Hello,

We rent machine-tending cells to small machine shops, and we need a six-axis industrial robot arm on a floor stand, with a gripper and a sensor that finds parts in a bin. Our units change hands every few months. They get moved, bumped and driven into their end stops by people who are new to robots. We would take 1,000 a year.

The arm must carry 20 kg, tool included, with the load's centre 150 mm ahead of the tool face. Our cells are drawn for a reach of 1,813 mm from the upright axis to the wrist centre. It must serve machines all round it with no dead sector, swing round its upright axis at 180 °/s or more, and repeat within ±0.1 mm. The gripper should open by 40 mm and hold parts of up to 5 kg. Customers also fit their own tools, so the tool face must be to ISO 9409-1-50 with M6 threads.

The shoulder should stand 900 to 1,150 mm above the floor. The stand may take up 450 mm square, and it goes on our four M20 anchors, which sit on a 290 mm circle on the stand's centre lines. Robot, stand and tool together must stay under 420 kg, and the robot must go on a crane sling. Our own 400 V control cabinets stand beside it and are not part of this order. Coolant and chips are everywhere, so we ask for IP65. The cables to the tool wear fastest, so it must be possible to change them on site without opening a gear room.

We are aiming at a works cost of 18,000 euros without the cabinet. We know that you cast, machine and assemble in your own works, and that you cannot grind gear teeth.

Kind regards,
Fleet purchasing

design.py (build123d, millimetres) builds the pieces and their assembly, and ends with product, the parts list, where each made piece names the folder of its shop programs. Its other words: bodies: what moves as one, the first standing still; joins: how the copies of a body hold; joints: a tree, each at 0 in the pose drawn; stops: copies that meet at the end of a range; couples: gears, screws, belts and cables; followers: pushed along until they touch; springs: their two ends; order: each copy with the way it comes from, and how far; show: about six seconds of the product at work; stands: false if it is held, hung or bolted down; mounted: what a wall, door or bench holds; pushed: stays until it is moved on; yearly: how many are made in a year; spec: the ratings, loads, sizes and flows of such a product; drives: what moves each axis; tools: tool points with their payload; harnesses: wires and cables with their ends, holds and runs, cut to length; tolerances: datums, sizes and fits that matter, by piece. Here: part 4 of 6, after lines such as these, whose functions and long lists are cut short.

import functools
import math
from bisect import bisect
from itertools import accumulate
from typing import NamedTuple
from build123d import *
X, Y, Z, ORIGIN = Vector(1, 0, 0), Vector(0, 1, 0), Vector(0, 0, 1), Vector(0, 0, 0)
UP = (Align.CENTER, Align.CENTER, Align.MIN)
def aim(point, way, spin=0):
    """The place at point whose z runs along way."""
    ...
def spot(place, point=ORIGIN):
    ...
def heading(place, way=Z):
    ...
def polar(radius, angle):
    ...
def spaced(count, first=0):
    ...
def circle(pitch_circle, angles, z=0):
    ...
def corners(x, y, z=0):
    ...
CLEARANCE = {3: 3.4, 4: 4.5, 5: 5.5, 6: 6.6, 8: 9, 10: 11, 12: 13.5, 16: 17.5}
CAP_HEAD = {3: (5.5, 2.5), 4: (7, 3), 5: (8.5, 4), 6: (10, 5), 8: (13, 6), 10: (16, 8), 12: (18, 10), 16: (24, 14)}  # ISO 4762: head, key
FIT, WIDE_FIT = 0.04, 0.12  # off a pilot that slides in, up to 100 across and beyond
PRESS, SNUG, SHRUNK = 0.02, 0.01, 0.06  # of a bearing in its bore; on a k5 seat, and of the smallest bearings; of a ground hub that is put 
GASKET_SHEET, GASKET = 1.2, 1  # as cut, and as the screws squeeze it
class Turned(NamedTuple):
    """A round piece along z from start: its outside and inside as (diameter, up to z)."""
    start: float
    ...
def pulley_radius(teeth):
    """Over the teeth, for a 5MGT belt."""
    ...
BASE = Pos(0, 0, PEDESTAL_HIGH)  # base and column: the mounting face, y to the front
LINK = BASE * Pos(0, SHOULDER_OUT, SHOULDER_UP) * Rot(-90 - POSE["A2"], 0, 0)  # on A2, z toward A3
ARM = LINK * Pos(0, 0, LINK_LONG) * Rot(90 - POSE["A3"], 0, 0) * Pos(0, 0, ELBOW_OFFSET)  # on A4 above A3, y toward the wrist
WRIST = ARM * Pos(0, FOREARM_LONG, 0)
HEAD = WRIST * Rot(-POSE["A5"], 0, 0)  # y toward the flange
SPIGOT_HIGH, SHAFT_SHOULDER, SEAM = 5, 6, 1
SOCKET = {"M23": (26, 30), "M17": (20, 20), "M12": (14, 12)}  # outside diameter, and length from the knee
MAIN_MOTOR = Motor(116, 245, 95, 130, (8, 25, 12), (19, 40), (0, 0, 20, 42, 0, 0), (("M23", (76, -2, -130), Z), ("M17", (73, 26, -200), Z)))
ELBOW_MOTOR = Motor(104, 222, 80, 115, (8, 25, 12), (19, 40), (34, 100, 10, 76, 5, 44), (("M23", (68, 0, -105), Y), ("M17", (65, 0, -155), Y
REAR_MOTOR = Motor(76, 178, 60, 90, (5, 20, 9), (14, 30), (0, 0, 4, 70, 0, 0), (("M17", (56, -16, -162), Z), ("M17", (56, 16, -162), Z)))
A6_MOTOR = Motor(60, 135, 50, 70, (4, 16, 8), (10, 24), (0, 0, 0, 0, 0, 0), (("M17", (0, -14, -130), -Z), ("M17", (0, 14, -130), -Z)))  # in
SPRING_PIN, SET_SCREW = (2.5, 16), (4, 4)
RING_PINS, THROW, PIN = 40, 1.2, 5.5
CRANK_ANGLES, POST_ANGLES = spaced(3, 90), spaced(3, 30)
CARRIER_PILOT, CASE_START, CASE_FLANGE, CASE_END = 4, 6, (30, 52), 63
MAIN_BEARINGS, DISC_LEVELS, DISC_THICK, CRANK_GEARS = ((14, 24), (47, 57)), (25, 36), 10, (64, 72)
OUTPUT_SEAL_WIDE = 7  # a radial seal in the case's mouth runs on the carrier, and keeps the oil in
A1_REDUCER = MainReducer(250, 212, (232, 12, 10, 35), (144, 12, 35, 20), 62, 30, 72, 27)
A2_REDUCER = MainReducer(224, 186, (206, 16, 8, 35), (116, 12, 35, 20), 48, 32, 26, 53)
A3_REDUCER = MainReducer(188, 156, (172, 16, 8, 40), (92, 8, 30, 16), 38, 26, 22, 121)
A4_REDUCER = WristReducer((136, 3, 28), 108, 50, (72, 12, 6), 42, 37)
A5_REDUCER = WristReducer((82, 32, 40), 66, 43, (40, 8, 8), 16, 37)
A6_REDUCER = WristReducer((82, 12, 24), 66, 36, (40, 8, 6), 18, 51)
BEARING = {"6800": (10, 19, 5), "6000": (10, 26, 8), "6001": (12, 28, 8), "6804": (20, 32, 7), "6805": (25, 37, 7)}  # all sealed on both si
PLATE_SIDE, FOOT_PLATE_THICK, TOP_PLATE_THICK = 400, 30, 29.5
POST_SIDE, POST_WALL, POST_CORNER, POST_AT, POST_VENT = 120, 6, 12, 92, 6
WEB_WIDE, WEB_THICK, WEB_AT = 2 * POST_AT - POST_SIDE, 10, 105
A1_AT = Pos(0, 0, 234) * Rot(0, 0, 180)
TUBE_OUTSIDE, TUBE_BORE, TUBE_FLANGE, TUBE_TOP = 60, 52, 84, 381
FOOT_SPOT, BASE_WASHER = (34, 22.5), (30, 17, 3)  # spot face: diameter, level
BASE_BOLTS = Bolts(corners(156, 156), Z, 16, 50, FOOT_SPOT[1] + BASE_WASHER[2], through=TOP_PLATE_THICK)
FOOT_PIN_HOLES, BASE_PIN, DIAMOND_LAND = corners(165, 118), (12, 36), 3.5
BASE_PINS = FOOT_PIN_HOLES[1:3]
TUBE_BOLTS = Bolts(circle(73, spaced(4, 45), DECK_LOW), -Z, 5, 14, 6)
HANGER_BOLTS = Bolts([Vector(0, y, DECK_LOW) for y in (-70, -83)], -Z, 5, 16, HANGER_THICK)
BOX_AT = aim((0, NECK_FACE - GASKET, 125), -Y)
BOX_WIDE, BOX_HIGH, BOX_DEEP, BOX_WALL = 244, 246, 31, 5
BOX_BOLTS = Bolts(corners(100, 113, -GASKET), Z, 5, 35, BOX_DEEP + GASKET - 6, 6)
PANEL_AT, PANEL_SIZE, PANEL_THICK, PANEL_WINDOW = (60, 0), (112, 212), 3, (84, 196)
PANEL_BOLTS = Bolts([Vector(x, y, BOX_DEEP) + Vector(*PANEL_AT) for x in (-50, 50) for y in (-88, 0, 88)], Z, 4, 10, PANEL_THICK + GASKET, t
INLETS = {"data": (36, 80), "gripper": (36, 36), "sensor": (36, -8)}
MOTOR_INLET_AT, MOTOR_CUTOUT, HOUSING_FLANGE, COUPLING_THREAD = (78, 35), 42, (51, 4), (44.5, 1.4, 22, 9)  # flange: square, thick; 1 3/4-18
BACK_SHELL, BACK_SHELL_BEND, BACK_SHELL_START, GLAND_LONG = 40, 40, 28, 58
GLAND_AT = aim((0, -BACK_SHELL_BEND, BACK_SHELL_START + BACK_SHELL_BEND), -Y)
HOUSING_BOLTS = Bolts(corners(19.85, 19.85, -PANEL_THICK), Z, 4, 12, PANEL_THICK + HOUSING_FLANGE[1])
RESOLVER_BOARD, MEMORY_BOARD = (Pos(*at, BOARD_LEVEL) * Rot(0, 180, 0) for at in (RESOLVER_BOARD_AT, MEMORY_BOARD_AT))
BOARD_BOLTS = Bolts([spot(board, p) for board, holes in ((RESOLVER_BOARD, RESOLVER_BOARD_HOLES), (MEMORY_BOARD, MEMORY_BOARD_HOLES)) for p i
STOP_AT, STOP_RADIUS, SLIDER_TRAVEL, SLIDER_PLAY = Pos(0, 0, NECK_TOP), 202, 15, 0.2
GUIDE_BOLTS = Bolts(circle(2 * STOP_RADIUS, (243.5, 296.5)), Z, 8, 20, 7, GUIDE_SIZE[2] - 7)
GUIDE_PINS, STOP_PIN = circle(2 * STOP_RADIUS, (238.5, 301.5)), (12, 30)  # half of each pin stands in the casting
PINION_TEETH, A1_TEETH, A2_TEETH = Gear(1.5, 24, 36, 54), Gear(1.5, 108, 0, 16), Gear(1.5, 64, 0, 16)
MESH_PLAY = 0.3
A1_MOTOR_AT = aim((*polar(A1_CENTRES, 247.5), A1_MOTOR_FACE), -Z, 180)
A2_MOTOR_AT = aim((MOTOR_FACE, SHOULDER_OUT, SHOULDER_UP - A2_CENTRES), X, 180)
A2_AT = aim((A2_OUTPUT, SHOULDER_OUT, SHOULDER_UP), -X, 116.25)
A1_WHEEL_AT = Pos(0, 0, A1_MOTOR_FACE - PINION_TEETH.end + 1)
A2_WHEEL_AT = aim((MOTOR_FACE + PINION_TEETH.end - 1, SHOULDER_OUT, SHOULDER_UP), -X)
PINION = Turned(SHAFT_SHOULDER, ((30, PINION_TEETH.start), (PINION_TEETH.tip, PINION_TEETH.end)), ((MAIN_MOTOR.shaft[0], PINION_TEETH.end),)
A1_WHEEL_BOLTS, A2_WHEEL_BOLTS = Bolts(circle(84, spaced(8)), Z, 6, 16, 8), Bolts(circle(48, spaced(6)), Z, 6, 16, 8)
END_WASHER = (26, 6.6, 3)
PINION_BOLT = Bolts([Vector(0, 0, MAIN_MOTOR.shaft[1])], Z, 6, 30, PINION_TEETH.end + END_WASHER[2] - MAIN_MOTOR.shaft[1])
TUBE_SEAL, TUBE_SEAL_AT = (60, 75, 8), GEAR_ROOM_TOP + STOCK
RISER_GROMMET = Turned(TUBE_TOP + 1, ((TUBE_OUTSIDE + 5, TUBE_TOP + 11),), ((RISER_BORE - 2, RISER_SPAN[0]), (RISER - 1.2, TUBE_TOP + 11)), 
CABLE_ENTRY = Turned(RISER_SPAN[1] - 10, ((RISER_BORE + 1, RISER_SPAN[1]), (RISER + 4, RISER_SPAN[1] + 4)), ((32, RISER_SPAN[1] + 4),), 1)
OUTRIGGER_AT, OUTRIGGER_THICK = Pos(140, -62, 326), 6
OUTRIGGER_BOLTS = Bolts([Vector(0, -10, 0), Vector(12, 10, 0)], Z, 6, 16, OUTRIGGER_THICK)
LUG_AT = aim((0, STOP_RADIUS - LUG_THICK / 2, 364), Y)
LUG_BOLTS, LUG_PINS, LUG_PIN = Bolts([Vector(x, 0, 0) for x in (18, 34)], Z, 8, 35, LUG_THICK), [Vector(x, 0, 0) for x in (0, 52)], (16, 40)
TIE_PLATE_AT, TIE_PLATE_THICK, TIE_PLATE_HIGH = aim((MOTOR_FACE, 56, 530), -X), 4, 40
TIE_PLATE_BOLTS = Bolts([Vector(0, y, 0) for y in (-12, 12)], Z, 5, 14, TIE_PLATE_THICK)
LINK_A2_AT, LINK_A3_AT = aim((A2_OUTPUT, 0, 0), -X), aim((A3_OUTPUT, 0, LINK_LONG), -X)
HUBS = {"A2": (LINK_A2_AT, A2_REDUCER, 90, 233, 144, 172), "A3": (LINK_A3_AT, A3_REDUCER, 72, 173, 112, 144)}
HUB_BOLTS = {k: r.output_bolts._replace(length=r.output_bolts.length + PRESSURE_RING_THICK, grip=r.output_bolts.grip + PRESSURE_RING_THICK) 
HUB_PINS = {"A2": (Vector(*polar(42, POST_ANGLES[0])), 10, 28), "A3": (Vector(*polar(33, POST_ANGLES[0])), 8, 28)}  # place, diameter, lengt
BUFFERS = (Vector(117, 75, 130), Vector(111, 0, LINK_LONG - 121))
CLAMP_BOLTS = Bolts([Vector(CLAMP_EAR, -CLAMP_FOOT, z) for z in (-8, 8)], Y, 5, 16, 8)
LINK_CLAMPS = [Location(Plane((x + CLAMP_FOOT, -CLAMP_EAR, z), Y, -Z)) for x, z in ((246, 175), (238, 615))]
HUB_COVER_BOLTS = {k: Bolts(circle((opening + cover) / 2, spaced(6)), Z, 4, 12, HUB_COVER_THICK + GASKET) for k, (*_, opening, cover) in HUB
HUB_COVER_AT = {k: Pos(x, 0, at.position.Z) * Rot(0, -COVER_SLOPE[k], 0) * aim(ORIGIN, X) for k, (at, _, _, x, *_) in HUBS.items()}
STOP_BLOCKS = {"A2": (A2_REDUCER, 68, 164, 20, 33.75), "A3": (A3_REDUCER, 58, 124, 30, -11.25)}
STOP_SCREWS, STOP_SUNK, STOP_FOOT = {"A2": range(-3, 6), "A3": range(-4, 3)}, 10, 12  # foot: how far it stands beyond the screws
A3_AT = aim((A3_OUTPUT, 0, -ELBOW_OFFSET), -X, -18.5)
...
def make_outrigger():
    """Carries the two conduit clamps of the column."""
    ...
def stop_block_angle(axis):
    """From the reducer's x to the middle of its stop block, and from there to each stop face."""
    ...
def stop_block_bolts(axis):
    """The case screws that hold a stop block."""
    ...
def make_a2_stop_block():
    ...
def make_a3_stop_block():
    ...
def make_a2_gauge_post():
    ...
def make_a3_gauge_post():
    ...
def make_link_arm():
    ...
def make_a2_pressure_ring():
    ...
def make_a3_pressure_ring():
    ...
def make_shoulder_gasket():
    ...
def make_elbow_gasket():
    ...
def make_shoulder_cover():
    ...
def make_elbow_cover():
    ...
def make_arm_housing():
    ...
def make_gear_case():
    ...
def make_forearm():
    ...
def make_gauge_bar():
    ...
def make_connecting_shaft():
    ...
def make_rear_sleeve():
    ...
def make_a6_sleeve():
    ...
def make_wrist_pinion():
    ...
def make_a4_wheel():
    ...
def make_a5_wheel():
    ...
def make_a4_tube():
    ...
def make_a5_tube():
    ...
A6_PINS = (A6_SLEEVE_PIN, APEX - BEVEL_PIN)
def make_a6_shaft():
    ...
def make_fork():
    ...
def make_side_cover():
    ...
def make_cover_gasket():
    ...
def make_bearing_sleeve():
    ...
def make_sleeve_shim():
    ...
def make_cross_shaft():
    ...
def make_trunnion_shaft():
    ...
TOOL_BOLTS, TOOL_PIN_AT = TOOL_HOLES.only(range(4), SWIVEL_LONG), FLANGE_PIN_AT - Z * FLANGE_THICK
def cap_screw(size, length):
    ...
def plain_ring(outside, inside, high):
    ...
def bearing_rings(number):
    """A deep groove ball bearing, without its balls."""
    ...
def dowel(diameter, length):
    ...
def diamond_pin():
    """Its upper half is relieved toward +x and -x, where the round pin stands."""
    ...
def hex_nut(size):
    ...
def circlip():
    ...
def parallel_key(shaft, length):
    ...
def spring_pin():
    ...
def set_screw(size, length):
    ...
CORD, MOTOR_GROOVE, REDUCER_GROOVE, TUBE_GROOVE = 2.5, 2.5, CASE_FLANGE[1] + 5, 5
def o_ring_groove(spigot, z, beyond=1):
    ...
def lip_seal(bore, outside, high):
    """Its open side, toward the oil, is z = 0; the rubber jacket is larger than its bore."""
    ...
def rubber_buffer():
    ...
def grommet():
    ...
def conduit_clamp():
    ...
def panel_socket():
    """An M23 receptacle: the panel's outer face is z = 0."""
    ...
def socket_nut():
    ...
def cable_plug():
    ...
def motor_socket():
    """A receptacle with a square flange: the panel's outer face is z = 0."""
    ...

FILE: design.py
def motor_plug():
    """A plug with its coupling nut; the back shell turns down to the cable's gland."""
    thread, _, end, start = COUPLING_THREAD
    with BuildPart() as plug:
        turn(Turned(start, ((thread + 5.5, BACK_SHELL_START),), ((thread, end), (0, BACK_SHELL_START)), 1))
        with BuildSketch(Plane.XY.offset(BACK_SHELL_START)):
            Circle(BACK_SHELL / 2)
        revolve(axis=Axis((0, -BACK_SHELL_BEND, BACK_SHELL_START), X), revolution_arc=90)
        gland = Turned(0, ((BACK_SHELL + 3, 10), (BACK_SHELL - 3, 24), (BACK_SHELL + 2, GLAND_LONG - 10), (BACK_SHELL - 10, GLAND_LONG)), edge=1)
        spin([*gland.contour(), (0, gland.end), (0, gland.start)], places=[GLAND_AT])
    return plug.part


def pulley():
    across, (low, high) = 2 * pulley_radius(PULLEY_TEETH), PULLEY_SPAN
    with BuildPart() as wheel:
        turn(Turned(SLEEVE_END, ((12.5, SLEEVE_END + 0.5), (18, low - 1), (across + 5, low), (across, high), (across + 5, high + 1)), ((10, PULLEY_SEAT), (PULLEY_WASHER[0] + 2, high + 1)), 0.2))
        holes(circle(across - 1.2, spaced(PULLEY_TEETH)), 3.05, low, high)
        keyway(10, SLEEVE_END, PULLEY_SEAT)
    return wheel.part


def idler_wheel():
    """With its bearings."""
    return turned(Turned(PULLEY_SPAN[0], ((IDLER_WHEEL, PULLEY_SPAN[1]),), ((IDLER_JOURNAL + 0.05, PULLEY_SPAN[1]),), 0.2))


def idler_eccentric():
    """It is turned by a key in the socket beside its screw, and then clamped."""
    low, high = PULLEY_SPAN
    with BuildPart() as hub:
        turn(Turned(LEG_OUTSIDE, ((IDLER_JOURNAL + 2, low - 0.1), (IDLER_JOURNAL, high + 0.1), (IDLER_JOURNAL + 2, high + 1)), edge=0.2))
        with BuildSketch(Plane((IDLER_JOURNAL / 2 - 3.5, 0, high + 1))):
            RegularPolygon(2, 6, major_radius=False, rotation=30)
        extrude(amount=-5, mode=Mode.SUBTRACT)
        clear(IDLER_BOLT.moved(Pos(-IDLER_AT)))
    return hub.part


def toothed_belt():
    """Its back, without the teeth: round both pulleys and under the idler."""
    wheels = ((ORIGIN, pulley_radius(PULLEY_TEETH)), (IDLER_AT, -IDLER_WHEEL / 2 - BELT_THICK), (X * CROSS_AT, pulley_radius(PULLEY_TEETH)))

    def loop(thick):
        touches = []
        for (a, first), (b, second) in zip(wheels, wheels[1:] + wheels[:1]):
            out = (b - a).normalized().rotate(Axis.Z, -math.degrees(math.acos((first - second) / (b - a).length)))
            touches += [a + out * (first + thick), b + out * (second + thick)]
        with BuildSketch() as outline:
            Polygon(*touches, align=None)
            for centre, radius in wheels:
                with Locations(centre):
                    Circle(abs(radius + thick), mode=Mode.ADD if radius > 0 else Mode.SUBTRACT)
        return outline.sketch
    with BuildPart() as belt:
        extrude(Plane.XY.offset(BELT_AT) * (loop(BELT_THICK) - loop(0)), BELT_WIDE, dir=Z)
    return belt.part


def mitre_gear(module, teeth, face, bore, hub, back, shoulder):
    """The apex is at the origin, the back toward +z, and a tooth stands on +x. On a tube it has key and set screw, else a pin."""
    pitch, lean = module * teeth / 2, math.sqrt(0.5)
    small, virtual = 1 - face * lean / pitch, pitch / lean
    tip, heel = (pitch + module * lean, pitch - module * lean), (pitch - 1.8 * module * lean, pitch + 1.8 * module * lean)
    flank = [(r, math.pi * lean / teeth - a) for r, a in tooth_flank(module, teeth / lean, 0.05 * module, 4)]
    flank.append((flank[-1][0] + module / 2, flank[-1][1]))
    gap = [Vector(pitch + (r * math.cos(a) - virtual) * lean, way * r * math.sin(a), pitch - (r * math.cos(a) - virtual) * lean) for way in (1, -1) for r, a in flank[::way]]
    cutter = Solid.make_loft([Wire.make_polygon([p * k for p in gap]) for k in (small - 0.05, 1.05)], True)
    with BuildPart() as gear:
        spin([(bore / 2, small * heel[1]), (small * heel[0], small * heel[1]), (small * tip[0], small * tip[1]), tip, heel, (hub / 2, heel[1]), (hub / 2, back - 0.5),
              (shoulder / 2, back - 0.5), (shoulder / 2, back), (bore / 2, back)])
        add(Compound([Rot(0, 0, a) * cutter for a in spaced(teeth, 180 / teeth)]), mode=Mode.SUBTRACT)
        if back == TUBE_BEVEL_BACK:
            keyway(bore, 0, back)
            tap(set_screw_thread(BEVEL_SET_SCREW_AT))
            holes([Rot(0, 0, -GEAR_PLUG_ANGLE) * aim(Z * BEVEL_PIN, Y)], SPRING_PIN[0] + 0.5, -hub, hub)  # the pin of the small gear inside it goes in through here
        else:
            pin_holes(BEVEL_PIN)
    return gear.part


# ---------------------------------------------------------------- bought: servo motors

def motor_levels(m):
    """Along z: behind the front shield, and the ends of stator, rear shield, brake and resolver."""
    long = m.length - m.tail[2]
    return -16, -round(0.58 * long), -round(0.58 * long) - 14, -round(0.84 * long), 10 - long


def motor_sizes(m):
    """Diameters of the room, the magnets, the journals and their bearings."""
    return round(0.78 * m.square), round(0.44 * m.square), m.shaft[0] + 6, 2 * m.shaft[0] + 12


def motor_case(m):
    (front, stator, shield, brake, rear), (room, _, journal, bearing) = motor_levels(m), motor_sizes(m)
    round_long, round_wide, cap_long, cap_wide, boss_long, boss_wide = m.tail
    flute, square_end = CAP_HEAD[m.screw[0]][0] + 3, cap_long + round_long - m.length
    with BuildPart() as case:
        with BuildSketch() as outline:
            Rectangle(m.square, m.square)
            chamfer(outline.vertices(), 0.05 * m.square)
        extrude(amount=square_end)
        for z in (front, stator, brake):  # the seams between shields, stator and rear cover
            extrude(Plane.XY.offset(z) * (oblong(0, 0, m.square + 2, m.square + 2) - oblong(0, 0, m.square - 1.6, m.square - 1.6)), SEAM, dir=Z, mode=Mode.SUBTRACT)
        for p in m.bolts.points:
            shift = p.X / abs(p.X) * 15, p.Y / abs(p.Y) * 15
            extrude(Plane.XY.offset(-m.screw[2]) * oblong(p.X + shift[0], p.Y + shift[1], 30 + flute, 30 + flute, flute / 2), m.length, dir=-Z, mode=Mode.SUBTRACT)
        if round_long:
            rods([ORIGIN], round_wide, square_end, square_end - round_long)
        if cap_long:
            spin([(0, -m.length), (cap_wide / 2 - 2, -m.length), (cap_wide / 2, 2 - m.length), (cap_wide / 2, cap_long - m.length), (0, cap_long - m.length)])
        if boss_long:
            turn(Turned(-m.length - boss_long, ((boss_wide, 2 - m.length),), edge=1))
        for size, knee, way in m.sockets:
            wide, long = SOCKET[size]
            if knee[0]:
                with Locations((m.square / 2, *knee[1:])):
                    Box(4, wide + 4, wide + 4, align=(Align.MIN, Align.CENTER, Align.CENTER))
                rods([aim(knee, -X)], wide - 3, 0, knee[0] - m.square / 2)
            spin([(0, -wide / 2), (wide / 2 - 4, -wide / 2), (wide / 2, 4 - wide / 2), (wide / 2, long), (0, long)], places=[aim(knee, way)])
        rods([ORIGIN], m.spigot - FIT, 0, SPIGOT_HIGH)
        if m is not REAR_MOTOR:
            o_ring_groove(m.spigot + (MESH_PLAY if m is MAIN_MOTOR else 0), MOTOR_GROOVE)
        spin([(0, SPIGOT_HIGH), (journal / 2 + 0.3, SPIGOT_HIGH), (journal / 2 + 0.3, -4), (bearing / 2, -4), (bearing / 2, front), (room / 2, front), (room / 2, stator - 2), (bearing / 2, stator - 2),
              (bearing / 2, shield), (room / 2, shield), (room / 2, rear), (0, rear)], Mode.SUBTRACT)
        clear(m.bolts)
    return case.part


def motor_stator(m):
    (front, end, *_), (room, magnets, *_) = motor_levels(m), motor_sizes(m)
    with BuildPart() as stator:
        ring(room, magnets + 1.5, front - 14, end + 12)
        ring(room - 8, magnets + 8, front - 3, end + 1)
    return stator.part


def motor_bearing(m):
    _, _, journal, outside = motor_sizes(m)
    return plain_ring(outside, journal + 0.05, 12)


def motor_brake(m):
    (_, _, shield, end, _), (room, _, journal, _) = motor_levels(m), motor_sizes(m)
    with BuildPart() as brake:
        ring(room, journal + 2, end, shield)
        ring(room - 12, journal, shield - 9.3, shield - 4.7, Mode.SUBTRACT)
    return brake.part


def motor_resolver(m):
    (*_, brake, rear), (room, _, journal, _) = motor_levels(m), motor_sizes(m)
    with BuildPart() as resolver:
        ring(0.6 * room, journal + 5, rear + 1, brake)
    return resolver.part


def shaft_end_bolt(m):
    return {MAIN_MOTOR: PINION_BOLT, ELBOW_MOTOR: A3_GEAR_BOLT}.get(m)


def motor_rotor(m):
    (front, stator, shield, brake, rear), (room, magnets, journal, _) = motor_levels(m), motor_sizes(m)
    shaft, long = m.shaft
    with BuildPart() as rotor:
        turn(Turned(rear + 2, ((journal + 4, brake - 2), (journal, shield - 9), (room - 14, shield - 5), (journal, stator + 12), (magnets, front - 14), (journal, SHAFT_SHOULDER), (shaft - PRESS, long))))
        key(shaft, (SHAFT_SHOULDER + long) / 2, long - SHAFT_SHOULDER - 4)
        if shaft_end_bolt(m):
            tap(shaft_end_bolt(m))
    return rotor.part


# ---------------------------------------------------------------- bought: cycloidal reducers

def pin_ring(pins, pin_circle, pin, start, end):
    """Opens the case for the discs, and leaves the pins standing in its wall."""
    with BuildSketch(Plane.XY.offset(start)) as bore:
        Circle(pin_circle)
        with PolarLocations(pin_circle, pins):
            Circle(pin / 2, mode=Mode.SUBTRACT)
    extrude(bore.sketch, end - start, mode=Mode.SUBTRACT)


def main_pin_circle(r):
    return r.pilot / 2 - 12


def main_case(r):
    with BuildPart() as case:
        turn(Turned(CASE_START, ((r.pilot - 8, CASE_FLANGE[0]), (r.flange, CASE_FLANGE[1]), (r.pilot - WIDE_FIT, CASE_END)), edge=0.8))
        holes([ORIGIN], r.carrier + 1, CASE_START, CASE_END)
        for start, end in ((CASE_START, MAIN_BEARINGS[0][1]), MAIN_BEARINGS[1]):
            holes([ORIGIN], r.pilot - 20, start, end)
        pin_ring(RING_PINS, main_pin_circle(r), PIN, MAIN_BEARINGS[0][1], MAIN_BEARINGS[1][0])
        o_ring_groove(r.pilot, REDUCER_GROOVE)
        clear(r.case_bolts)
    return case.part


def main_bearing(r):
    return plain_ring(r.pilot - 20, r.carrier + 0.05, MAIN_BEARINGS[0][1] - MAIN_BEARINGS[0][0])


def output_seal(axis):
    r = REDUCER_KINDS[axis]
    return REDUCERS[axis] * aim(Z * (CASE_START + OUTPUT_SEAL_WIDE), -Z) * lip_seal(r.carrier, r.pilot - 20, OUTPUT_SEAL_WIDE)


INPUT_COLLAR = (6, 21)  # the bearing that keeps the input shaft: how much wider it is, and where it ends


def main_carrier(r):
    cranks, hollow = circle(2 * r.cranks, CRANK_ANGLES), r is A1_REDUCER
    with BuildPart() as carrier:
        turn(Turned(0, ((r.carrier - WIDE_FIT, CARRIER_PILOT + 1), (r.carrier - FIT, MAIN_BEARINGS[0][1])), edge=0.8))
        rods([ORIGIN], r.carrier - FIT, MAIN_BEARINGS[1][0], CASE_END)
        rods(circle(2 * r.cranks, POST_ANGLES), r.eccentric - 4, MAIN_BEARINGS[0][1], MAIN_BEARINGS[1][0])
        holes(cranks, r.eccentric - 6 + 0.1, MAIN_BEARINGS[0][0], CASE_END)
        holes([ORIGIN], r.bore, MAIN_BEARINGS[0][0], CASE_END)
        holes([ORIGIN], r.bore + INPUT_COLLAR[0] + 0.1, MAIN_BEARINGS[0][0], INPUT_COLLAR[1] + 0.1)
        if hollow:
            holes([ORIGIN], TUBE_OUTSIDE + 0.2, 0, CASE_END)
            o_ring_groove(TUBE_OUTSIDE + 1.6 * CORD, TUBE_GROOVE, 0)
            holes([A1_DRAIN], OIL_WAY, 0, MAIN_BEARINGS[0][0] + 2)
        for at, diameter, length in (pin for k, pin in HUB_PINS.items() if HUBS[k][1] is r):
            dowel_holes([aim(at, -Z)], diameter, length / 2)
        tap(r.output_bolts)
    return carrier.part


def main_crank(r):
    """With the needle bearings of its two eccentrics, and its spur gear at the pitch circle."""
    with BuildPart() as crank:
        rods([ORIGIN], r.eccentric - 6, MAIN_BEARINGS[0][0] + 0.2, CRANK_GEARS[0])
        for level, side in zip(DISC_LEVELS, (1, -1)):
            rods([(side * THROW, 0)], r.eccentric, level, level + DISC_THICK)
        rods([ORIGIN], 2 * (r.cranks - r.sun) - 0.3, *CRANK_GEARS)
    return crank.part


def main_disc(r):
    with BuildPart() as disc:
        extrude(cycloid(RING_PINS, main_pin_circle(r), PIN, THROW), DISC_THICK / 2, both=True)
        for places, diameter in ((circle(2 * r.cranks, CRANK_ANGLES), r.eccentric + 0.1), (circle(2 * r.cranks, POST_ANGLES), r.eccentric - 1), ([ORIGIN], r.bore + 3)):
            holes(places, diameter, -DISC_THICK, DISC_THICK)
    return disc.part


A1_INPUT_END, A2_INPUT_END = (spot(at.inverse(), wheel.position).Z for at, wheel in ((A1_AT, A1_WHEEL_AT), (A2_AT, A2_WHEEL_AT)))


def main_input(r, wheel, bolts, end, bore):
    """The central gear at its pitch circle, on a shaft with a flange for the spur wheel; the flange's face is z = 0."""
    flange = 2 * bolts.points[0].length + 2 * bolts.size + 1
    with BuildPart() as shaft:
        turn(Turned(MAIN_BEARINGS[0][0] + 0.1 - end, ((r.bore + INPUT_COLLAR[0], INPUT_COLLAR[1] - end), (r.bore - 0.1, CRANK_GEARS[0] - end), (2 * r.sun, CRANK_GEARS[1] + 1 - end),
                                                      (flange, 0), (wheel.inside[0][0] - FIT, 6)), ((bore, 6),) if bore else ()))
        tap(bolts)
    return shaft.part


def a3_input_gear():
    """In the motor's coordinates."""
    shaft, end = ELBOW_MOTOR.shaft[0], ELBOW_MOTOR.shaft[1] + A3_GEAR_BOLT.grip
    with BuildPart() as gear:
        turn(Turned(SHAFT_SHOULDER, ((32, ELBOW_MOTOR.shaft[1] + 6), (2 * A3_REDUCER.sun, end)), ((shaft, ELBOW_MOTOR.shaft[1] + 1), (CLEARANCE[6], end))))
        keyway(shaft, SHAFT_SHOULDER, ELBOW_MOTOR.shaft[1])
    return gear.part


def wrist_pins(r):
    """Count, radius of their circle, and diameter."""
    radius = r.pilot / 2 - 4.5
    return r.ratio + 1, radius, round(math.pi * radius / (r.ratio + 1), 1)

def wrist_case(r, bolts):
    outside, start, end = r.flange
    with BuildPart() as case:
        turn(Turned(min(start, 2), (((r.pilot - FIT, start),) if start > 3 else ()) + ((outside, end), (r.pilot - (WIDE_FIT if r.pilot > 100 else FIT), r.length))))
        holes([ORIGIN], r.carrier + 0.6, 0, r.length)
        holes([ORIGIN], r.pilot - 6, 4, r.levels[0] - 1)
        pin_ring(*wrist_pins(r), r.levels[0] - 1, r.levels[2])
        clear(bolts)
    return case.part


def crossed_roller(r):
    return plain_ring(r.pilot - 6, r.carrier + 0.05, r.levels[0] - 5)


def wrist_carrier(r):
    with BuildPart() as carrier:
        turn(Turned(0, ((r.carrier - FIT, r.levels[0] - 1),)))
        rods([ORIGIN], r.carrier - FIT, r.levels[2], r.length)
        rods(circle(r.posts[0], spaced(r.posts[2])), r.posts[1], r.levels[0] - 1, r.levels[2])
        holes([ORIGIN], r.journal + 0.1, 6, r.length)
        if r is A4_REDUCER:
            turn(Turned(-A4_PILOT[1], ((A4_PILOT[0] - FIT, 0),)))
            holes([ORIGIN], 28, -2, 6)
            holes([ORIGIN], BEARING["6804"][1] - PRESS, -A4_PILOT[1], -2)
            tap(FORK_BOLTS)
        elif r is A5_REDUCER:
            turn(Turned(-3, ((HEAD_SEATS["left"].bores[1][0] - FIT, 0),)))
            clear(HEAD_BOLTS)
        else:
            tap(FLANGE_BOLTS._replace(way=-Z))
    return carrier.part


A5_STUB = Pos(0, 0, -A5_FACE)  # from where the shafts cross to the A5 reducer's coordinates


def wrist_input(r):
    first, second, back = r.levels
    with BuildPart() as shaft:
        rods([ORIGIN], r.journal, 6.2, r.length)
        for start, side in ((first, 1), (second, -1)):
            rods([(side * r.throw, 0)], r.journal + 4, start, start + second - first - 1)
        if r is A4_REDUCER:
            rods([ORIGIN], r.journal, r.length, r.length + A4_INPUT_HUB)
            holes([ORIGIN], 30, 0, r.length + A4_INPUT_HUB)
            keyway(30, 20, r.length + A4_INPUT_HUB)
        elif r is A5_REDUCER:
            rods([A5_STUB], 10 - PRESS, SLEEVE_END, CROSS_SHAFT.end)
            key(10, PULLEY_KEY[1] - A5_FACE, PULLEY_KEY[2])
            tap(PULLEY_BOLT.moved(A5_STUB))
        else:
            end = A6_AT.position.Y - SLEEVE_END
            turn(Turned(r.length, ((r.journal, end - 1), (12.5, end)), edge=0.2))
            holes([ORIGIN], 10, end - 16, end)
            keyway(10, end - 16, end)
    return shaft.part


def wrist_disc(r):
    thick = r.levels[1] - r.levels[0] - 1
    with BuildPart() as disc:
        extrude(cycloid(*wrist_pins(r), r.throw), thick, dir=Z)
        holes(circle(r.posts[0], spaced(r.posts[2])), r.posts[1] + 2 * r.throw + 0.2, 0, thick)
        holes([ORIGIN], r.journal + 4.1, 0, thick)
    return disc.part


# ---------------------------------------------------------------- bought: gripper and sensor

JAW_FOOT, JAW_NECK, RACK = 12, 18, (6, 58, 8)
RACK_LEVEL = GRIPPER_FRONT - JAW_SIZE[2] - RACK[2]
GRIPPER_ROTOR = Turned(RACK_LEVEL - 20, ((44, RACK_LEVEL - 4), (10, RACK_LEVEL), (GRIPPER_PINION - 0.2, RACK_LEVEL + RACK[2] - 0.5)))


def gripper_body():
    wide, high, long = GRIPPER_SIZE
    with BuildPart() as gripper:
        extrude(Plane.XY.offset(TOOL_PLATE_THICK) * oblong(0, 0, wide, high, 12), long, dir=Z)
        fillet(gripper.edges().group_by(Axis.Z)[-1], 5)
        for side in (-1, 1):  # a cover on each flank, with four screws
            flank = Plane((side * wide / 2, 0, TOOL_PLATE_THICK + long / 2 - 2), Y, side * X)
            extrude(flank * oblong(0, 0, high - 30, long - 14, 5), 1.5)
            holes([flank.location * Pos(p) for p in corners(high / 2 - 21, long / 2 - 13)], 5, 0.5, 2)
        rods([GRIPPER_SOCKET], SOCKET["M12"][0], -1, SOCKET["M12"][1])
        for place in JAW_AT:
            with Locations(place * Pos(0, -JAW_STROKE / 2, -JAW_SIZE[2] - 0.05)):
                Box(JAW_SIZE[0] + 0.1, JAW_SIZE[1] + JAW_STROKE, JAW_FOOT + 0.1, align=UP, mode=Mode.SUBTRACT)
                Box(JAW_NECK + 0.1, JAW_SIZE[1] + JAW_STROKE, JAW_SIZE[2] + 1, align=UP, mode=Mode.SUBTRACT)
        with Locations((0, 0, RACK_LEVEL - 0.1)):
            Box(JAW_SIZE[0] + 0.1, high - 8, RACK[2] + 0.1, align=UP, mode=Mode.SUBTRACT)
        for d, end in GRIPPER_ROTOR.outside[:2]:
            holes([ORIGIN], d + 0.1, GRIPPER_ROTOR.start - 0.1, end + 0.1)
        clear(GRIPPER_BOLTS)
    return gripper.part


def gripper_jaw():
    with BuildPart() as jaw:
        with Locations((0, 0, -JAW_SIZE[2])):
            Box(*JAW_SIZE[:2], JAW_FOOT, align=UP)
            Box(JAW_NECK, JAW_SIZE[1], JAW_SIZE[2] + JAW_STEP, align=UP)
        with Locations((GRIPPER_PINION / 2, JAW_SIZE[1] / 2, -JAW_SIZE[2] - RACK[2])):
            Box(*RACK[:2], RACK[2] - 0.5, align=(Align.MIN, Align.MAX, Align.MIN))
            Box(RACK[0], JAW_SIZE[1], RACK[2], align=(Align.MIN, Align.MAX, Align.MIN))
        with Locations((-FINGER_THICK / 2, 0, 0.5)):
            Box(12, JAW_SIZE[1], 23, align=(Align.MAX, Align.CENTER, Align.MIN))
        tap(FINGER_BOLTS)
    return jaw.part


SENSOR_THREADS = SENSOR_BOLTS.moved(SENSOR_AT.inverse() * RAIL_AT)


def sensor_head():
    (_, long, high), middle = SENSOR_SIZE, sum(SENSOR_THREADS.points, ORIGIN) / 2
    with BuildPart() as sensor:
        Box(*SENSOR_SIZE)
        chamfer(sensor.edges(), 3)
        with Locations((middle.X, middle.Y, -high / 2 + 4)):
            Box(*SENSOR_FOOT, align=(Align.MAX, Align.CENTER, Align.MAX))
        holes([aim((x, long / 2, 0), Y) for x in (-20, 20)], 22, -3, 0)  # its two windows
        rods([SENSOR_SOCKET], SOCKET["M12"][0], -1, SOCKET["M12"][1])
        tap(SENSOR_THREADS)
    return sensor.part


# ---------------------------------------------------------------- where everything stands

def toward(place, point, teeth=0):
    """Turns a gear so that a tooth looks at the point; with its number of teeth, a gap."""
    there = spot(place.inverse(), point)
    return place * Rot(0, 0, math.degrees(math.atan2(there.Y, there.X)) + (180 / teeth if teeth else 0))


SHAFTS = ARM * ALONG_ARM
MOTORS = {"A1": BASE * A1_MOTOR_AT, "A2": BASE * A2_MOTOR_AT, "A3": ARM * A3_MOTOR_AT, "A4": ARM * REAR_MOTORS_AT["A4"], "A5": ARM * REAR_MOTORS_AT["A5"], "A6": ARM * A6_MOTOR_AT}
# each motor: the name of its pieces, its sizes, and which copy it is
MOTOR_KINDS = {"A1": ("Main motor", MAIN_MOTOR, 1), "A2": ("Main motor", MAIN_MOTOR, 2), "A3": ("Elbow motor", ELBOW_MOTOR, 1),
               "A4": ("Rear motor", REAR_MOTOR, 1), "A5": ("Rear motor", REAR_MOTOR, 2), "A6": ("Inner motor", A6_MOTOR, 1)}
REDUCERS = {"A1": BASE * A1_AT, "A2": BASE * A2_AT, "A3": ARM * A3_AT, "A4": ARM * A4_AT, "A5": WRIST * A5_AT, "A6": HEAD * A6_AT}
# a main reducer's carrier is turned with the link that it is bolted to
CARRIERS = {"A1": REDUCERS["A1"], "A2": LINK * LINK_A2_AT, "A3": LINK * LINK_A3_AT, "A4": REDUCERS["A4"], "A5": HEAD * A5_AT, "A6": REDUCERS["A6"]}
REDUCER_KINDS = {"A1": A1_REDUCER, "A2": A2_REDUCER, "A3": A3_REDUCER, "A4": A4_REDUCER, "A5": A5_REDUCER, "A6": A6_REDUCER}
MAIN_AXES, WRIST_AXES = ("A1", "A2", "A3"), ("A4", "A5", "A6")
WHEELS = {k: toward(BASE * at, MOTORS[k].position) for k, at in (("A1", A1_WHEEL_AT), ("A2", A2_WHEEL_AT))}
SIDE_SHAFTS = {k: toward(SHAFTS * Pos(at.position.X, 0, 0), SHAFTS.position, WRIST_PINION_TEETH.teeth) for k, at in REAR_MOTORS_AT.items()}
A6_LINE = SHAFTS * Rot(0, 0, 270 + GEAR_PLUG_ANGLE)  # with the set screw behind its plug
A5_LINE = SHAFTS * Rot(0, 0, 90)
ROTORS = {"A3": MOTORS["A3"], **{k: toward(MOTORS[k], at.position, PINION_TEETH.teeth) for k, at in WHEELS.items()},
          **{k: toward(MOTORS[k], spot(at, X)) for k, at in {**SIDE_SHAFTS, "A6": A6_LINE}.items()}}
# the A4 pinion is turned over, so that its teeth stand ahead of the other's
WRIST_PINIONS = [SIDE_SHAFTS["A4"] * Pos(0, 0, PINION_END + WRIST_PINION.start) * Rot(180, 0, 0), SIDE_SHAFTS["A5"] * Pos(0, 0, GEAR_FLOOR - WRIST_PINION.start)]
# the four short shafts of the wrist: two across the fork, one in the trunnion, one in the head; and the same, turned until their bevel gears mesh
CROSS = [WRIST * CROSS_PLACES["A5"], WRIST * CROSS_PLACES["A6"], HEAD * aim(ORIGIN, X), HEAD * ALONG_ARM]
FROM_APEX = WRIST * aim((0, CROSS_AT, 0), -Y)
MESHED = [toward(CROSS[0], spot(FROM_APEX, Z), LARGE_BEVEL[1]), toward(CROSS[1], spot(FROM_APEX, Z), SMALL_BEVEL[1]), toward(CROSS[2], spot(CROSS[3], Z), SMALL_BEVEL[1]), CROSS[3]]
SMALL_BEVELS = [toward(FROM_APEX, spot(A6_LINE, X)), *MESHED[1:]]
SPRING_PINS = [*(at * aim(Z * BEVEL_PIN, Y) for at in MESHED), *(A6_LINE * aim(Z * z, Y) for z in A6_PINS)]
TUBE_BEVEL_AT = toward(FROM_APEX, spot(A5_LINE, X))
SET_SCREWS = [A6_LINE * A6_SET_SCREW_AT, TUBE_BEVEL_AT * BEVEL_SET_SCREW_AT]
IDLERS = [WRIST * at * Pos(IDLER_AT) for at in BELT_PLACES]
SLEEVES, SLEEVED_SHAFTS = ([places[k] for k in (0, 1, 3)] for places in (CROSS, MESHED))
SLEEVE_BEARINGS, SMALL_BEARINGS = ([at * Pos(0, 0, z) for at in places for z in (BEVEL_BACK, SLEEVE_END - BEARING[k][2])] for k, places in (("6000", SLEEVES), ("6800", CROSS[2:3])))
SHAFT_BEARINGS = [at * Pos(0, 0, SHAFT_BEARING_AT) for at in SIDE_SHAFTS.values()]
TUBE_BEARINGS = [SHAFTS * Pos(0, 0, z) for z in (A5_TUBE.start, A4_WHEEL_AT, A5_TUBE.outside[2][1])]
SUPPORT_BEARING = CROSS[2] * Pos(0, 0, SUPPORT_AT)
CLAMPS = [*(BASE * OUTRIGGER_AT * c for c in COLUMN_CLAMPS), *(LINK * c for c in LINK_CLAMPS), ARM * ARM_CLAMP]
BOX, HAND, GRIP, SIDE = BASE * BOX_AT, HEAD * TOOL, HEAD * ADAPTER, ARM * HOSE_PLATE_AT
INLET_PLACES = {k: BOX * Pos(*at, BOX_DEEP + GASKET + PANEL_THICK) for k, at in INLETS.items()}
MOTOR_INLET = BOX * Pos(*MOTOR_INLET_AT, BOX_DEEP + GASKET + PANEL_THICK)
STOP_PLACES = {k: REDUCERS[k] * Rot(0, 0, stop_block_angle(k)) for k in STOP_BLOCKS}
HUB_COVERS = {k: LINK * at * Pos(0, 0, GASKET) for k, at in HUB_COVER_AT.items()}
SQUEEZED = Pos(0, 0, (GASKET_SHEET - GASKET) / 2)  # a gasket is drawn this far into both faces
CARRIED_BY = {"base": BASE, "box": BOX, "column": BASE, "link": LINK, "arm": ARM, "gear case": SHAFTS, "fork": WRIST, "head": HEAD}
EARTHS = {k: bolts.moved(CARRIED_BY[EARTH_PLACES[k][0]]) for k, bolts in EARTH_BOLTS.items()}
BONDING = BONDING_BOLT.moved(BASE)
PLUGS, GREASED = ([CARRIED_BY[k] * place for k, plugs in listed.items() for place, _ in plugs] for listed in (OIL_PLUGS, GREASE_PLUGS))
POSTS, BARS = {k: REDUCERS[k] * gauge_post_at(k) for k in GAUGE_POSTS}, {"A4": ARM * GAUGE_BARS_AT["A4"], "A6": HEAD * GAUGE_BARS_AT["A6"]}
CARTRIDGES = {**{k: at * Pos(0, GAUGE_POSTS[k][1], GAUGE_POST[1]) for k, at in POSTS.items()}, **{k: at * Pos(0, 0, GAUGE_BAR[1]) for k, at in BARS.items()}, "A5": WRIST * A5_GAUGE_AT}


def twist(axis):
    """How far a reducer's carrier is turned in its case."""
    there = heading(REDUCERS[axis].inverse() * CARRIERS[axis], X)
    return math.degrees(math.atan2(there.Y, there.X))


def cranks(axis):
    return [CARRIERS[axis] * Pos(p) * Rot(0, 0, -RING_PINS * twist(axis)) for p in circle(2 * REDUCER_KINDS[axis].cranks, CRANK_ANGLES)]


def eccentric(axis):
    """The place of a wrist reducer's input shaft."""
    return REDUCERS[axis] * Rot(0, 0, -REDUCER_KINDS[axis].ratio * twist(axis))


def discs(axis):
    r = REDUCER_KINDS[axis]
    if axis in MAIN_AXES:
        return [CARRIERS[axis] * Pos(*polar(side * THROW, -RING_PINS * twist(axis)), z + DISC_THICK / 2) * Rot(0, turn_over, 0) for z, side, turn_over in zip(DISC_LEVELS, (1, -1), (0, 180))]
    return [CARRIERS[axis] * Pos(*polar(side * r.throw, -(r.ratio + 1) * twist(axis)), z) * Rot(0, 0, a) for z, side, a in zip(r.levels, (1, -1), (0, 180))]


PULLEYS = [MESHED[0], eccentric("A5") * A5_STUB, MESHED[1], MESHED[2]]


def free_case_screws(axis):
    bolts = REDUCER_KINDS[axis].case_bolts
    beside = range(STOP_SCREWS[axis].stop, len(bolts.points) + STOP_SCREWS[axis].start)
    return bolts.only([k for k in beside if k - GAUGE_POSTS[axis][0] not in (0, 1)]).moved(REDUCERS[axis])


def at_each(bolts, places):
    return [bolts.moved(p) for p in places]


# Every group of screws, with the body that carries it. They are of class 12.9 and go in with thread locker, which also seals the threads
# that end in oil; only the earth screws go in dry. Those whose heads bear on aluminium are tightened to half their class's load.
# Machined joints without gasket or O-ring are put together with flange sealant.
SCREWS = {
    "Base bolt": [("base", BASE_BOLTS.moved(BASE))],
    "Cable tube screw": [("base", TUBE_BOLTS.moved(BASE))],
    "Hanger screw": [("base", HANGER_BOLTS.moved(BASE))],
    "Earth screw": [("base" if on == "box" else on, EARTHS[k]) for k, (on, *_) in EARTH_PLACES.items()],
    "Bonding screw": [("base", BONDING)],
    "Socket screw": [("base", HOUSING_BOLTS.moved(MOTOR_INLET))],
    "Box screw": [("base", BOX_BOLTS.moved(BOX))],
    "Panel screw": [("base", PANEL_BOLTS.moved(BOX))],
    "Board screw": [("base", BOARD_BOLTS.moved(BOX))],
    "Guide screw": [("base", GUIDE_BOLTS.moved(BASE * STOP_AT))],
    "Main output screw": [("base", A1_REDUCER.output_bolts.moved(CARRIERS["A1"]))],
    "A2 output screw": [("link", HUB_BOLTS["A2"].moved(CARRIERS["A2"]))],
    "A1 case screw": [("column", A1_REDUCER.case_bolts.moved(REDUCERS["A1"]))],
    "A2 case screw": [("column", free_case_screws("A2"))],
    "A2 stop screw": [("column", stop_block_bolts("A2").moved(STOP_PLACES["A2"]))],
    "A2 gauge screw": [("column", gauge_post_bolts("A2").moved(REDUCERS["A2"]))],
    "Wheel screw": [("A1 input", A1_WHEEL_BOLTS.moved(WHEELS["A1"])), ("A2 input", A2_WHEEL_BOLTS.moved(WHEELS["A2"]))],
    "Pinion screw": [(f"{k} rotor", shaft_end_bolt(MOTOR_KINDS[k][1]).moved(ROTORS[k])) for k in MAIN_AXES],
    "Motor screw": [(on, MOTOR_KINDS[k][1].bolts.moved(MOTORS[k])) for k, on in zip(MAIN_AXES, ("column", "column", "arm"))],
    "Lug screw": [("column", LUG_BOLTS.moved(BASE * LUG_AT))],
    "Tie plate screw": [("column", TIE_PLATE_BOLTS.moved(BASE * TIE_PLATE_AT))],
    "Outrigger screw": [("column", OUTRIGGER_BOLTS.moved(BASE * OUTRIGGER_AT))],
    "Short clamp screw": [("column", b) for b in at_each(SHEET_CLAMP_BOLTS, CLAMPS[:2])],
    "Clamp screw": list(zip(("link", "link", "arm"), at_each(CLAMP_BOLTS, CLAMPS[2:]))),
    "Hub cover screw": [("link", HUB_COVER_BOLTS[k].moved(LINK * HUB_COVER_AT[k])) for k in HUBS],
    "A3 output screw": [("link", HUB_BOLTS["A3"].moved(CARRIERS["A3"]))],
    "A3 case screw": [("arm", free_case_screws("A3"))],
    "A3 stop screw": [("arm", stop_block_bolts("A3").moved(STOP_PLACES["A3"]))],
    "A3 gauge screw": [("arm", gauge_post_bolts("A3").moved(REDUCERS["A3"]))],
    "Gauge bar screw": list(zip(("arm", "head"), at_each(GAUGE_BAR_BOLTS, BARS.values()))),
    "Rear motor screw": [("arm", REAR_MOTOR.bolts.moved(MOTORS[k])) for k in ("A4", "A5")],
    "Inner motor screw": [("arm", A6_MOTOR.bolts.moved(MOTORS["A6"]))],
    "Wrist pinion screw": [(f"{k} rotor", WRIST_PINION_BOLT.moved(at)) for k, at in SIDE_SHAFTS.items()],
    "Forearm screw": [("arm", CASE_BOLTS.moved(ARM))],
    "A4 case screw": [("arm", A4_CASE_BOLTS.moved(REDUCERS["A4"]))],
    "Fork screw": [("fork", FORK_BOLTS.moved(CARRIERS["A4"]))],
    "Sleeve screw": list(zip(("fork", "fork", "head"), at_each(SLEEVE_BOLTS, SLEEVES))),
    "Leg screw": [("fork", b) for b in at_each(A5_CASE_BOLTS, (REDUCERS["A5"], WRIST * RING_AT))],
    "Head screw": [("head", HEAD_BOLTS.moved(CARRIERS["A5"]))],
    "Trunnion screw": [("head", TRUNNION_BOLTS.moved(CROSS[2]))],
    "A6 case screw": [("head", A6_CASE_BOLTS.moved(REDUCERS["A6"]))],
    "Pulley screw": list(zip(("A5 cross shaft", "A5 input", "A6 cross shaft", "A6 trunnion shaft"), at_each(PULLEY_BOLT, PULLEYS))),
    "Idler screw": [("fork", IDLER_BOLT.moved(WRIST * at)) for at in BELT_PLACES],
    "Cover screw": [("fork", COVER_BOLTS.moved(WRIST * at)) for at in COVER_AT],
    "Flange screw": [("flange", FLANGE_BOLTS.moved(HEAD * FLANGE_AT))],
    "Tool screw": [("flange", TOOL_BOLTS.moved(HAND))],
    "Gripper screw": [("flange", GRIPPER_BOLTS.moved(GRIP))],
    "Finger screw": [(f"jaw {k}", FINGER_BOLTS.moved(GRIP * at)) for k, at in enumerate(JAW_AT, 1)],
    "Rail screw": [("flange", RAIL_BOLTS.moved(GRIP))],
    "Sensor screw": [("flange", SENSOR_BOLTS.moved(HEAD * RAIL_AT))],
    "Swivel stop screw": [("head", SWIVEL_STOP_BOLTS.moved(HEAD * SWIVEL_STOP_AT))],
    "Bracket screw": [("hose swivel", BRACKET_BOLTS.moved(HEAD))],
    "Tool holder screw": [("hose swivel", TOOL_HOLDER_BOLTS.moved(HEAD))],
    "Arm holder screw": [("arm", HOLDER_BOLTS.moved(ARM * ARM_HOLDER_AT))],
    "Strut screw": [("arm", STRUT_BOLTS.moved(ARM))],
    "Dress plate screw": [("arm", DRESS_BOLTS.moved(ARM))],
    "Dress pad screw": [("arm", DRESS_PAD_BOLTS.moved(ARM))],
    "Foot screw": [("arm", FOOT_BOLTS.moved(ARM))],
    "Keel screw": [("arm", KEEL_BOLTS.only([k]).moved(ARM * RETRACTOR_AT)) for k in (0, 1)],
    "Hose plate screw": [("arm", HOSE_PLATE_BOLTS.moved(SIDE))],
    "Elbow screw": [("arm", ELBOW_BOLTS.moved(SIDE * ELBOW_AT))],
}


def placed(piece, places):
    return [place * piece for place in places]


def keys(places, shaft, z, length):
    return placed(parallel_key(shaft, length), [at * Pos(0, 0, z) for at in places])


def hub_pin(axis):
    at, diameter, length = HUB_PINS[axis]
    return Pos(at - Z * length / 2) * dowel(diameter, length)

def screws(name):
    return [aim(p + b.way * b.grip, b.way) * cap_screw(b.size, b.length) for _, b in SCREWS[name] for p in b.points]


def in_motors(shape, kind, places=MOTORS):
    return placed(shape(kind), [places[k] for k, (_, m, _) in MOTOR_KINDS.items() if m is kind])


def motor_bearings(kind):
    front, _, shield, *_ = motor_levels(kind)
    return placed(motor_bearing(kind), [MOTORS[k] * Pos(0, 0, z) for k, (_, m, _) in MOTOR_KINDS.items() if m is kind for z in (front, shield)])


def main_bearings(axis):
    return placed(main_bearing(REDUCER_KINDS[axis]), [REDUCERS[axis] * Pos(0, 0, z) for z, _ in MAIN_BEARINGS])


if __name__ == "__main__":
    assembly = Compound(children=[
        Location() * make_foot_plate(),  # Foot plate-1
        *placed(make_post(), [Rot(0, 0, a) * Pos(POST_AT, POST_AT, FOOT_PLATE_THICK) for a in spaced(4)]),  # Post
        *placed(make_web(), [Rot(0, 0, a) * Pos(0, WEB_AT, FOOT_PLATE_THICK) for a in spaced(4)]),  # Web
        BASE * make_top_plate(),  # Top plate-1
        BASE * Pos(BASE_PINS[0] - Z * BASE_PIN[1] / 2) * dowel(*BASE_PIN),  # Base pin-1
        toward(BASE * Pos(BASE_PINS[1] - Z * BASE_PIN[1] / 2), spot(BASE, BASE_PINS[0])) * diamond_pin(),  # Diamond pin-1
        *placed(plain_ring(*BASE_WASHER), [BASE * Pos(p + Z * FOOT_SPOT[1]) for p in BASE_BOLTS.points]),  # Base washer
        BASE * make_base(),  # Base-1
        BASE * make_cable_tube(),  # Cable tube-1
        BASE * make_cable_hanger(),  # Cable hanger-1
        BOX * SQUEEZED * make_box_gasket(),  # Box gasket-1
        BOX * make_connector_box(),  # Connector box-1
        BOX * Pos(0, 0, BOX_DEEP + GASKET) * SQUEEZED * make_panel_gasket(),  # Panel gasket-1
        BOX * Pos(0, 0, BOX_DEEP + GASKET) * make_connector_panel(),  # Connector panel-1
        *placed(panel_socket(), INLET_PLACES.values()),  # Panel socket
        *placed(socket_nut(), [at * Pos(0, 0, -PANEL_THICK) for at in INLET_PLACES.values()]),  # Socket nut
        *placed(cable_plug(), INLET_PLACES.values()),  # Cable plug
        MOTOR_INLET * motor_socket(),  # Motor socket-1
        *placed(hex_nut(HOUSING_BOLTS.size), [MOTOR_INLET * aim(p, -Z) for p in HOUSING_BOLTS.points]),  # Housing nut
        MOTOR_INLET * motor_plug(),  # Motor plug-1
        BOX * Pos(PANEL_EARTH_AT + Z * PANEL_THICK) * hex_nut(EARTH_BOLTS["panel"].size),  # Earth nut-1
        BOX * RESOLVER_BOARD * make_resolver_board(),  # Resolver board-1
        BOX * MEMORY_BOARD * make_memory_board(),  # Memory board-1
        BASE * STOP_AT * make_stop_guide(),  # Stop guide-1
        BASE * STOP_AT * Pos(0, 0, SLIDER_PLAY / 2) * make_stop_slider(),  # Stop slider-1
        *placed(dowel(STOP_PIN[0] + SNUG, STOP_PIN[1]), [BASE * STOP_AT * Pos(p - Z * STOP_PIN[1] / 2) for p in GUIDE_PINS]),  # Stop pin
        BASE * make_column(),  # Column-1
        BASE * Pos(0, 0, TUBE_SEAL_AT) * lip_seal(*TUBE_SEAL),  # Lip seal-1
        BASE * turned(RISER_GROMMET),  # Riser grommet-1
        BASE * make_cable_riser(),  # Cable riser-1
        BASE * turned(CABLE_ENTRY),  # Cable entry-1
        *placed(dowel(LUG_PIN[0] + SNUG, LUG_PIN[1]), [BASE * LUG_AT * Pos(p - Z * LUG_PIN[1] / 2) for p in LUG_PINS]),  # Lug pin
        BASE * LUG_AT * make_stop_lug(),  # Stop lug-1
        BASE * LUG_AT * make_lug_buffer(),  # Lug buffer-1
        BASE * make_tie_plate(),  # Tie plate-1
        BASE * OUTRIGGER_AT * make_outrigger(),  # Outrigger-1
        *placed(conduit_clamp(), CLAMPS),  # Conduit clamp
        WHEELS["A1"] * make_a1_wheel(),  # A1 wheel-1
        WHEELS["A2"] * make_a2_wheel(),  # A2 wheel-1
        *placed(make_main_pinion(), (ROTORS["A1"], ROTORS["A2"])),  # Main pinion
        *placed(plain_ring(*END_WASHER), [ROTORS[k] * Pos(0, 0, PINION.end) for k in WHEELS]),  # End washer
        STOP_PLACES["A2"] * make_a2_stop_block(),  # A2 stop block-1
        POSTS["A2"] * make_a2_gauge_post(),  # A2 gauge post-1
        LINK * make_link_arm(),  # Link arm-1
        CARRIERS["A2"] * Pos(0, 0, -HUB_BOLTS["A2"].grip) * make_a2_pressure_ring(),  # A2 pressure ring-1
        CARRIERS["A3"] * Pos(0, 0, -HUB_BOLTS["A3"].grip) * make_a3_pressure_ring(),  # A3 pressure ring-1
        CARRIERS["A2"] * hub_pin("A2"),  # A2 hub pin-1
        CARRIERS["A3"] * hub_pin("A3"),  # A3 hub pin-1
        HUB_COVERS["A2"] * SQUEEZED * make_shoulder_gasket(),  # Shoulder gasket-1
        HUB_COVERS["A2"] * make_shoulder_cover(),  # Shoulder cover-1
        HUB_COVERS["A3"] * SQUEEZED * make_elbow_gasket(),  # Elbow gasket-1
        HUB_COVERS["A3"] * make_elbow_cover(),  # Elbow cover-1
        *placed(rubber_buffer(), [LINK * aim(p, -X) for p in BUFFERS]),  # Buffer
        ARM * make_arm_housing(),  # Arm housing-1
        STOP_PLACES["A3"] * make_a3_stop_block(),  # A3 stop block-1
        POSTS["A3"] * make_a3_gauge_post(),  # A3 gauge post-1
        ARM * CASE_PIN_AT * Pos(0, 0, -CASE_PIN[1] / 2) * dowel(*CASE_PIN),  # Case pin-1
        ARM * aim(KEEL_HOLE_AT, -X) * grommet(),  # Grommet-1
        SHAFTS * make_gear_case(),  # Gear case-1
        SHAFTS * make_forearm(),  # Forearm-1
        *placed(make_gauge_bar(), BARS.values()),  # Gauge bar
        *placed(lip_seal(*SHAFT_SEAL), [at * aim(Z * (SHAFT_SEAL_AT + SHAFT_SEAL[2]), -Z) for at in SIDE_SHAFTS.values()]),  # Shaft seal
        SHAFTS * Pos(0, 0, WHEEL_SEAL_AT) * lip_seal(*WHEEL_SEAL),  # Wheel seal-1
        SHAFTS * Pos(0, 0, MIDDLE_SEAL_AT) * lip_seal(*MIDDLE_SEAL),  # Middle seal-1
        SHAFTS * Pos(0, 0, A5_TUBE.start) * lip_seal(*INNER_SEAL),  # Inner seal-1
        *placed(circlip(), [at * Pos(0, 0, SHAFT_BEARING_END) for at in SIDE_SHAFTS.values()]),  # Circlip
        *placed(plain_ring(*SHAFT_SPACER), [at * Pos(0, 0, SHAFT_BEARING_END) for at in SIDE_SHAFTS.values()]),  # Shaft spacer
        *placed(make_rear_sleeve(), SIDE_SHAFTS.values()),  # Rear sleeve
        *placed(make_connecting_shaft(), SIDE_SHAFTS.values()),  # Connecting shaft
        *keys(SIDE_SHAFTS.values(), *CONNECTING_KEYS["Sleeve key"]),  # Sleeve key
        *keys(SIDE_SHAFTS.values(), *CONNECTING_KEYS["Pinion key"]),  # Pinion key
        *placed(make_wrist_pinion(), WRIST_PINIONS),  # Wrist pinion
        *placed(plain_ring(*PINION_WASHER), [at * Pos(0, 0, PINION_END) for at in SIDE_SHAFTS.values()]),  # Pinion washer
        SHAFTS * Pos(0, 0, A4_WHEEL_AT) * make_a4_wheel(),  # A4 wheel-1
        A5_LINE * Pos(0, 0, GEAR_FLOOR) * make_a5_wheel(),  # A5 wheel-1
        SHAFTS * make_a4_tube(),  # A4 tube-1
        *keys([SHAFTS], *A4_KEY),  # A4 key
        A5_LINE * make_a5_tube(),  # A5 tube-1
        *(copy for seat in A5_KEYS for copy in keys([A5_LINE], *seat)),  # A5 key
        A6_LINE * make_a6_sleeve(),  # A6 sleeve-1
        A6_LINE * make_a6_shaft(),  # A6 shaft-1
        *placed(spring_pin(), SPRING_PINS),  # Spring pin
        *placed(set_screw(*SET_SCREW), SET_SCREWS),  # Set screw
        SHAFTS * Pos(0, 0, A5_TUBE.end - 10) * plain_ring(14, 10.03, 10),  # Needle bearing-1
        *placed(bearing_rings("6001")[0], SHAFT_BEARINGS),  # Shaft bearing inner
        *placed(bearing_rings("6001")[1], SHAFT_BEARINGS),  # Shaft bearing outer
        *placed(bearing_rings("6804")[0], TUBE_BEARINGS),  # Tube bearing inner
        *placed(bearing_rings("6804")[1], TUBE_BEARINGS),  # Tube bearing outer
        WRIST * make_fork(),  # Fork-1
        *placed(make_cover_gasket(), [WRIST * at * SQUEEZED for at in COVER_AT]),  # Cover gasket
        *placed(make_side_cover(), [WRIST * at for at in COVER_AT]),  # Side cover
        *placed(make_bearing_sleeve(), SLEEVES),  # Bearing sleeve
        *placed(make_sleeve_shim(), [at * Pos(0, 0, SLEEVE_FLANGE - SHIM) for at in SLEEVES]),  # Sleeve shim
        *placed(make_cross_shaft(), SLEEVED_SHAFTS),  # Cross shaft
        MESHED[2] * make_trunnion_shaft(),  # Trunnion shaft-1
        *placed(lip_seal(*SLEEVE_SEAL), [at * Pos(0, 0, SLEEVE_SEAL_AT) for at in SLEEVES]),  # Sleeve seal
        CROSS[2] * Pos(0, 0, TRUNNION_SEAL_AT) * lip_seal(*TRUNNION_SEAL),  # Trunnion seal-1
        *keys(MESHED, *PULLEY_KEY),  # Shaft key
        *placed(bearing_rings("6000")[0], SLEEVE_BEARINGS),  # Sleeve bearing inner
        *placed(bearing_rings("6000")[1], SLEEVE_BEARINGS),  # Sleeve bearing outer
        *placed(bearing_rings("6800")[0], SMALL_BEARINGS),  # Small bearing inner
        *placed(bearing_rings("6800")[1], SMALL_BEARINGS),  # Small bearing outer
        TUBE_BEVEL_AT * mitre_gear(*LARGE_BEVEL, 20, TUBE_BEVEL_HUB, TUBE_BEVEL_BACK, 22.5),  # Tube bevel-1
        MESHED[0] * mitre_gear(*LARGE_BEVEL, 10, 20, BEVEL_BACK, 12.5),  # Large bevel-1
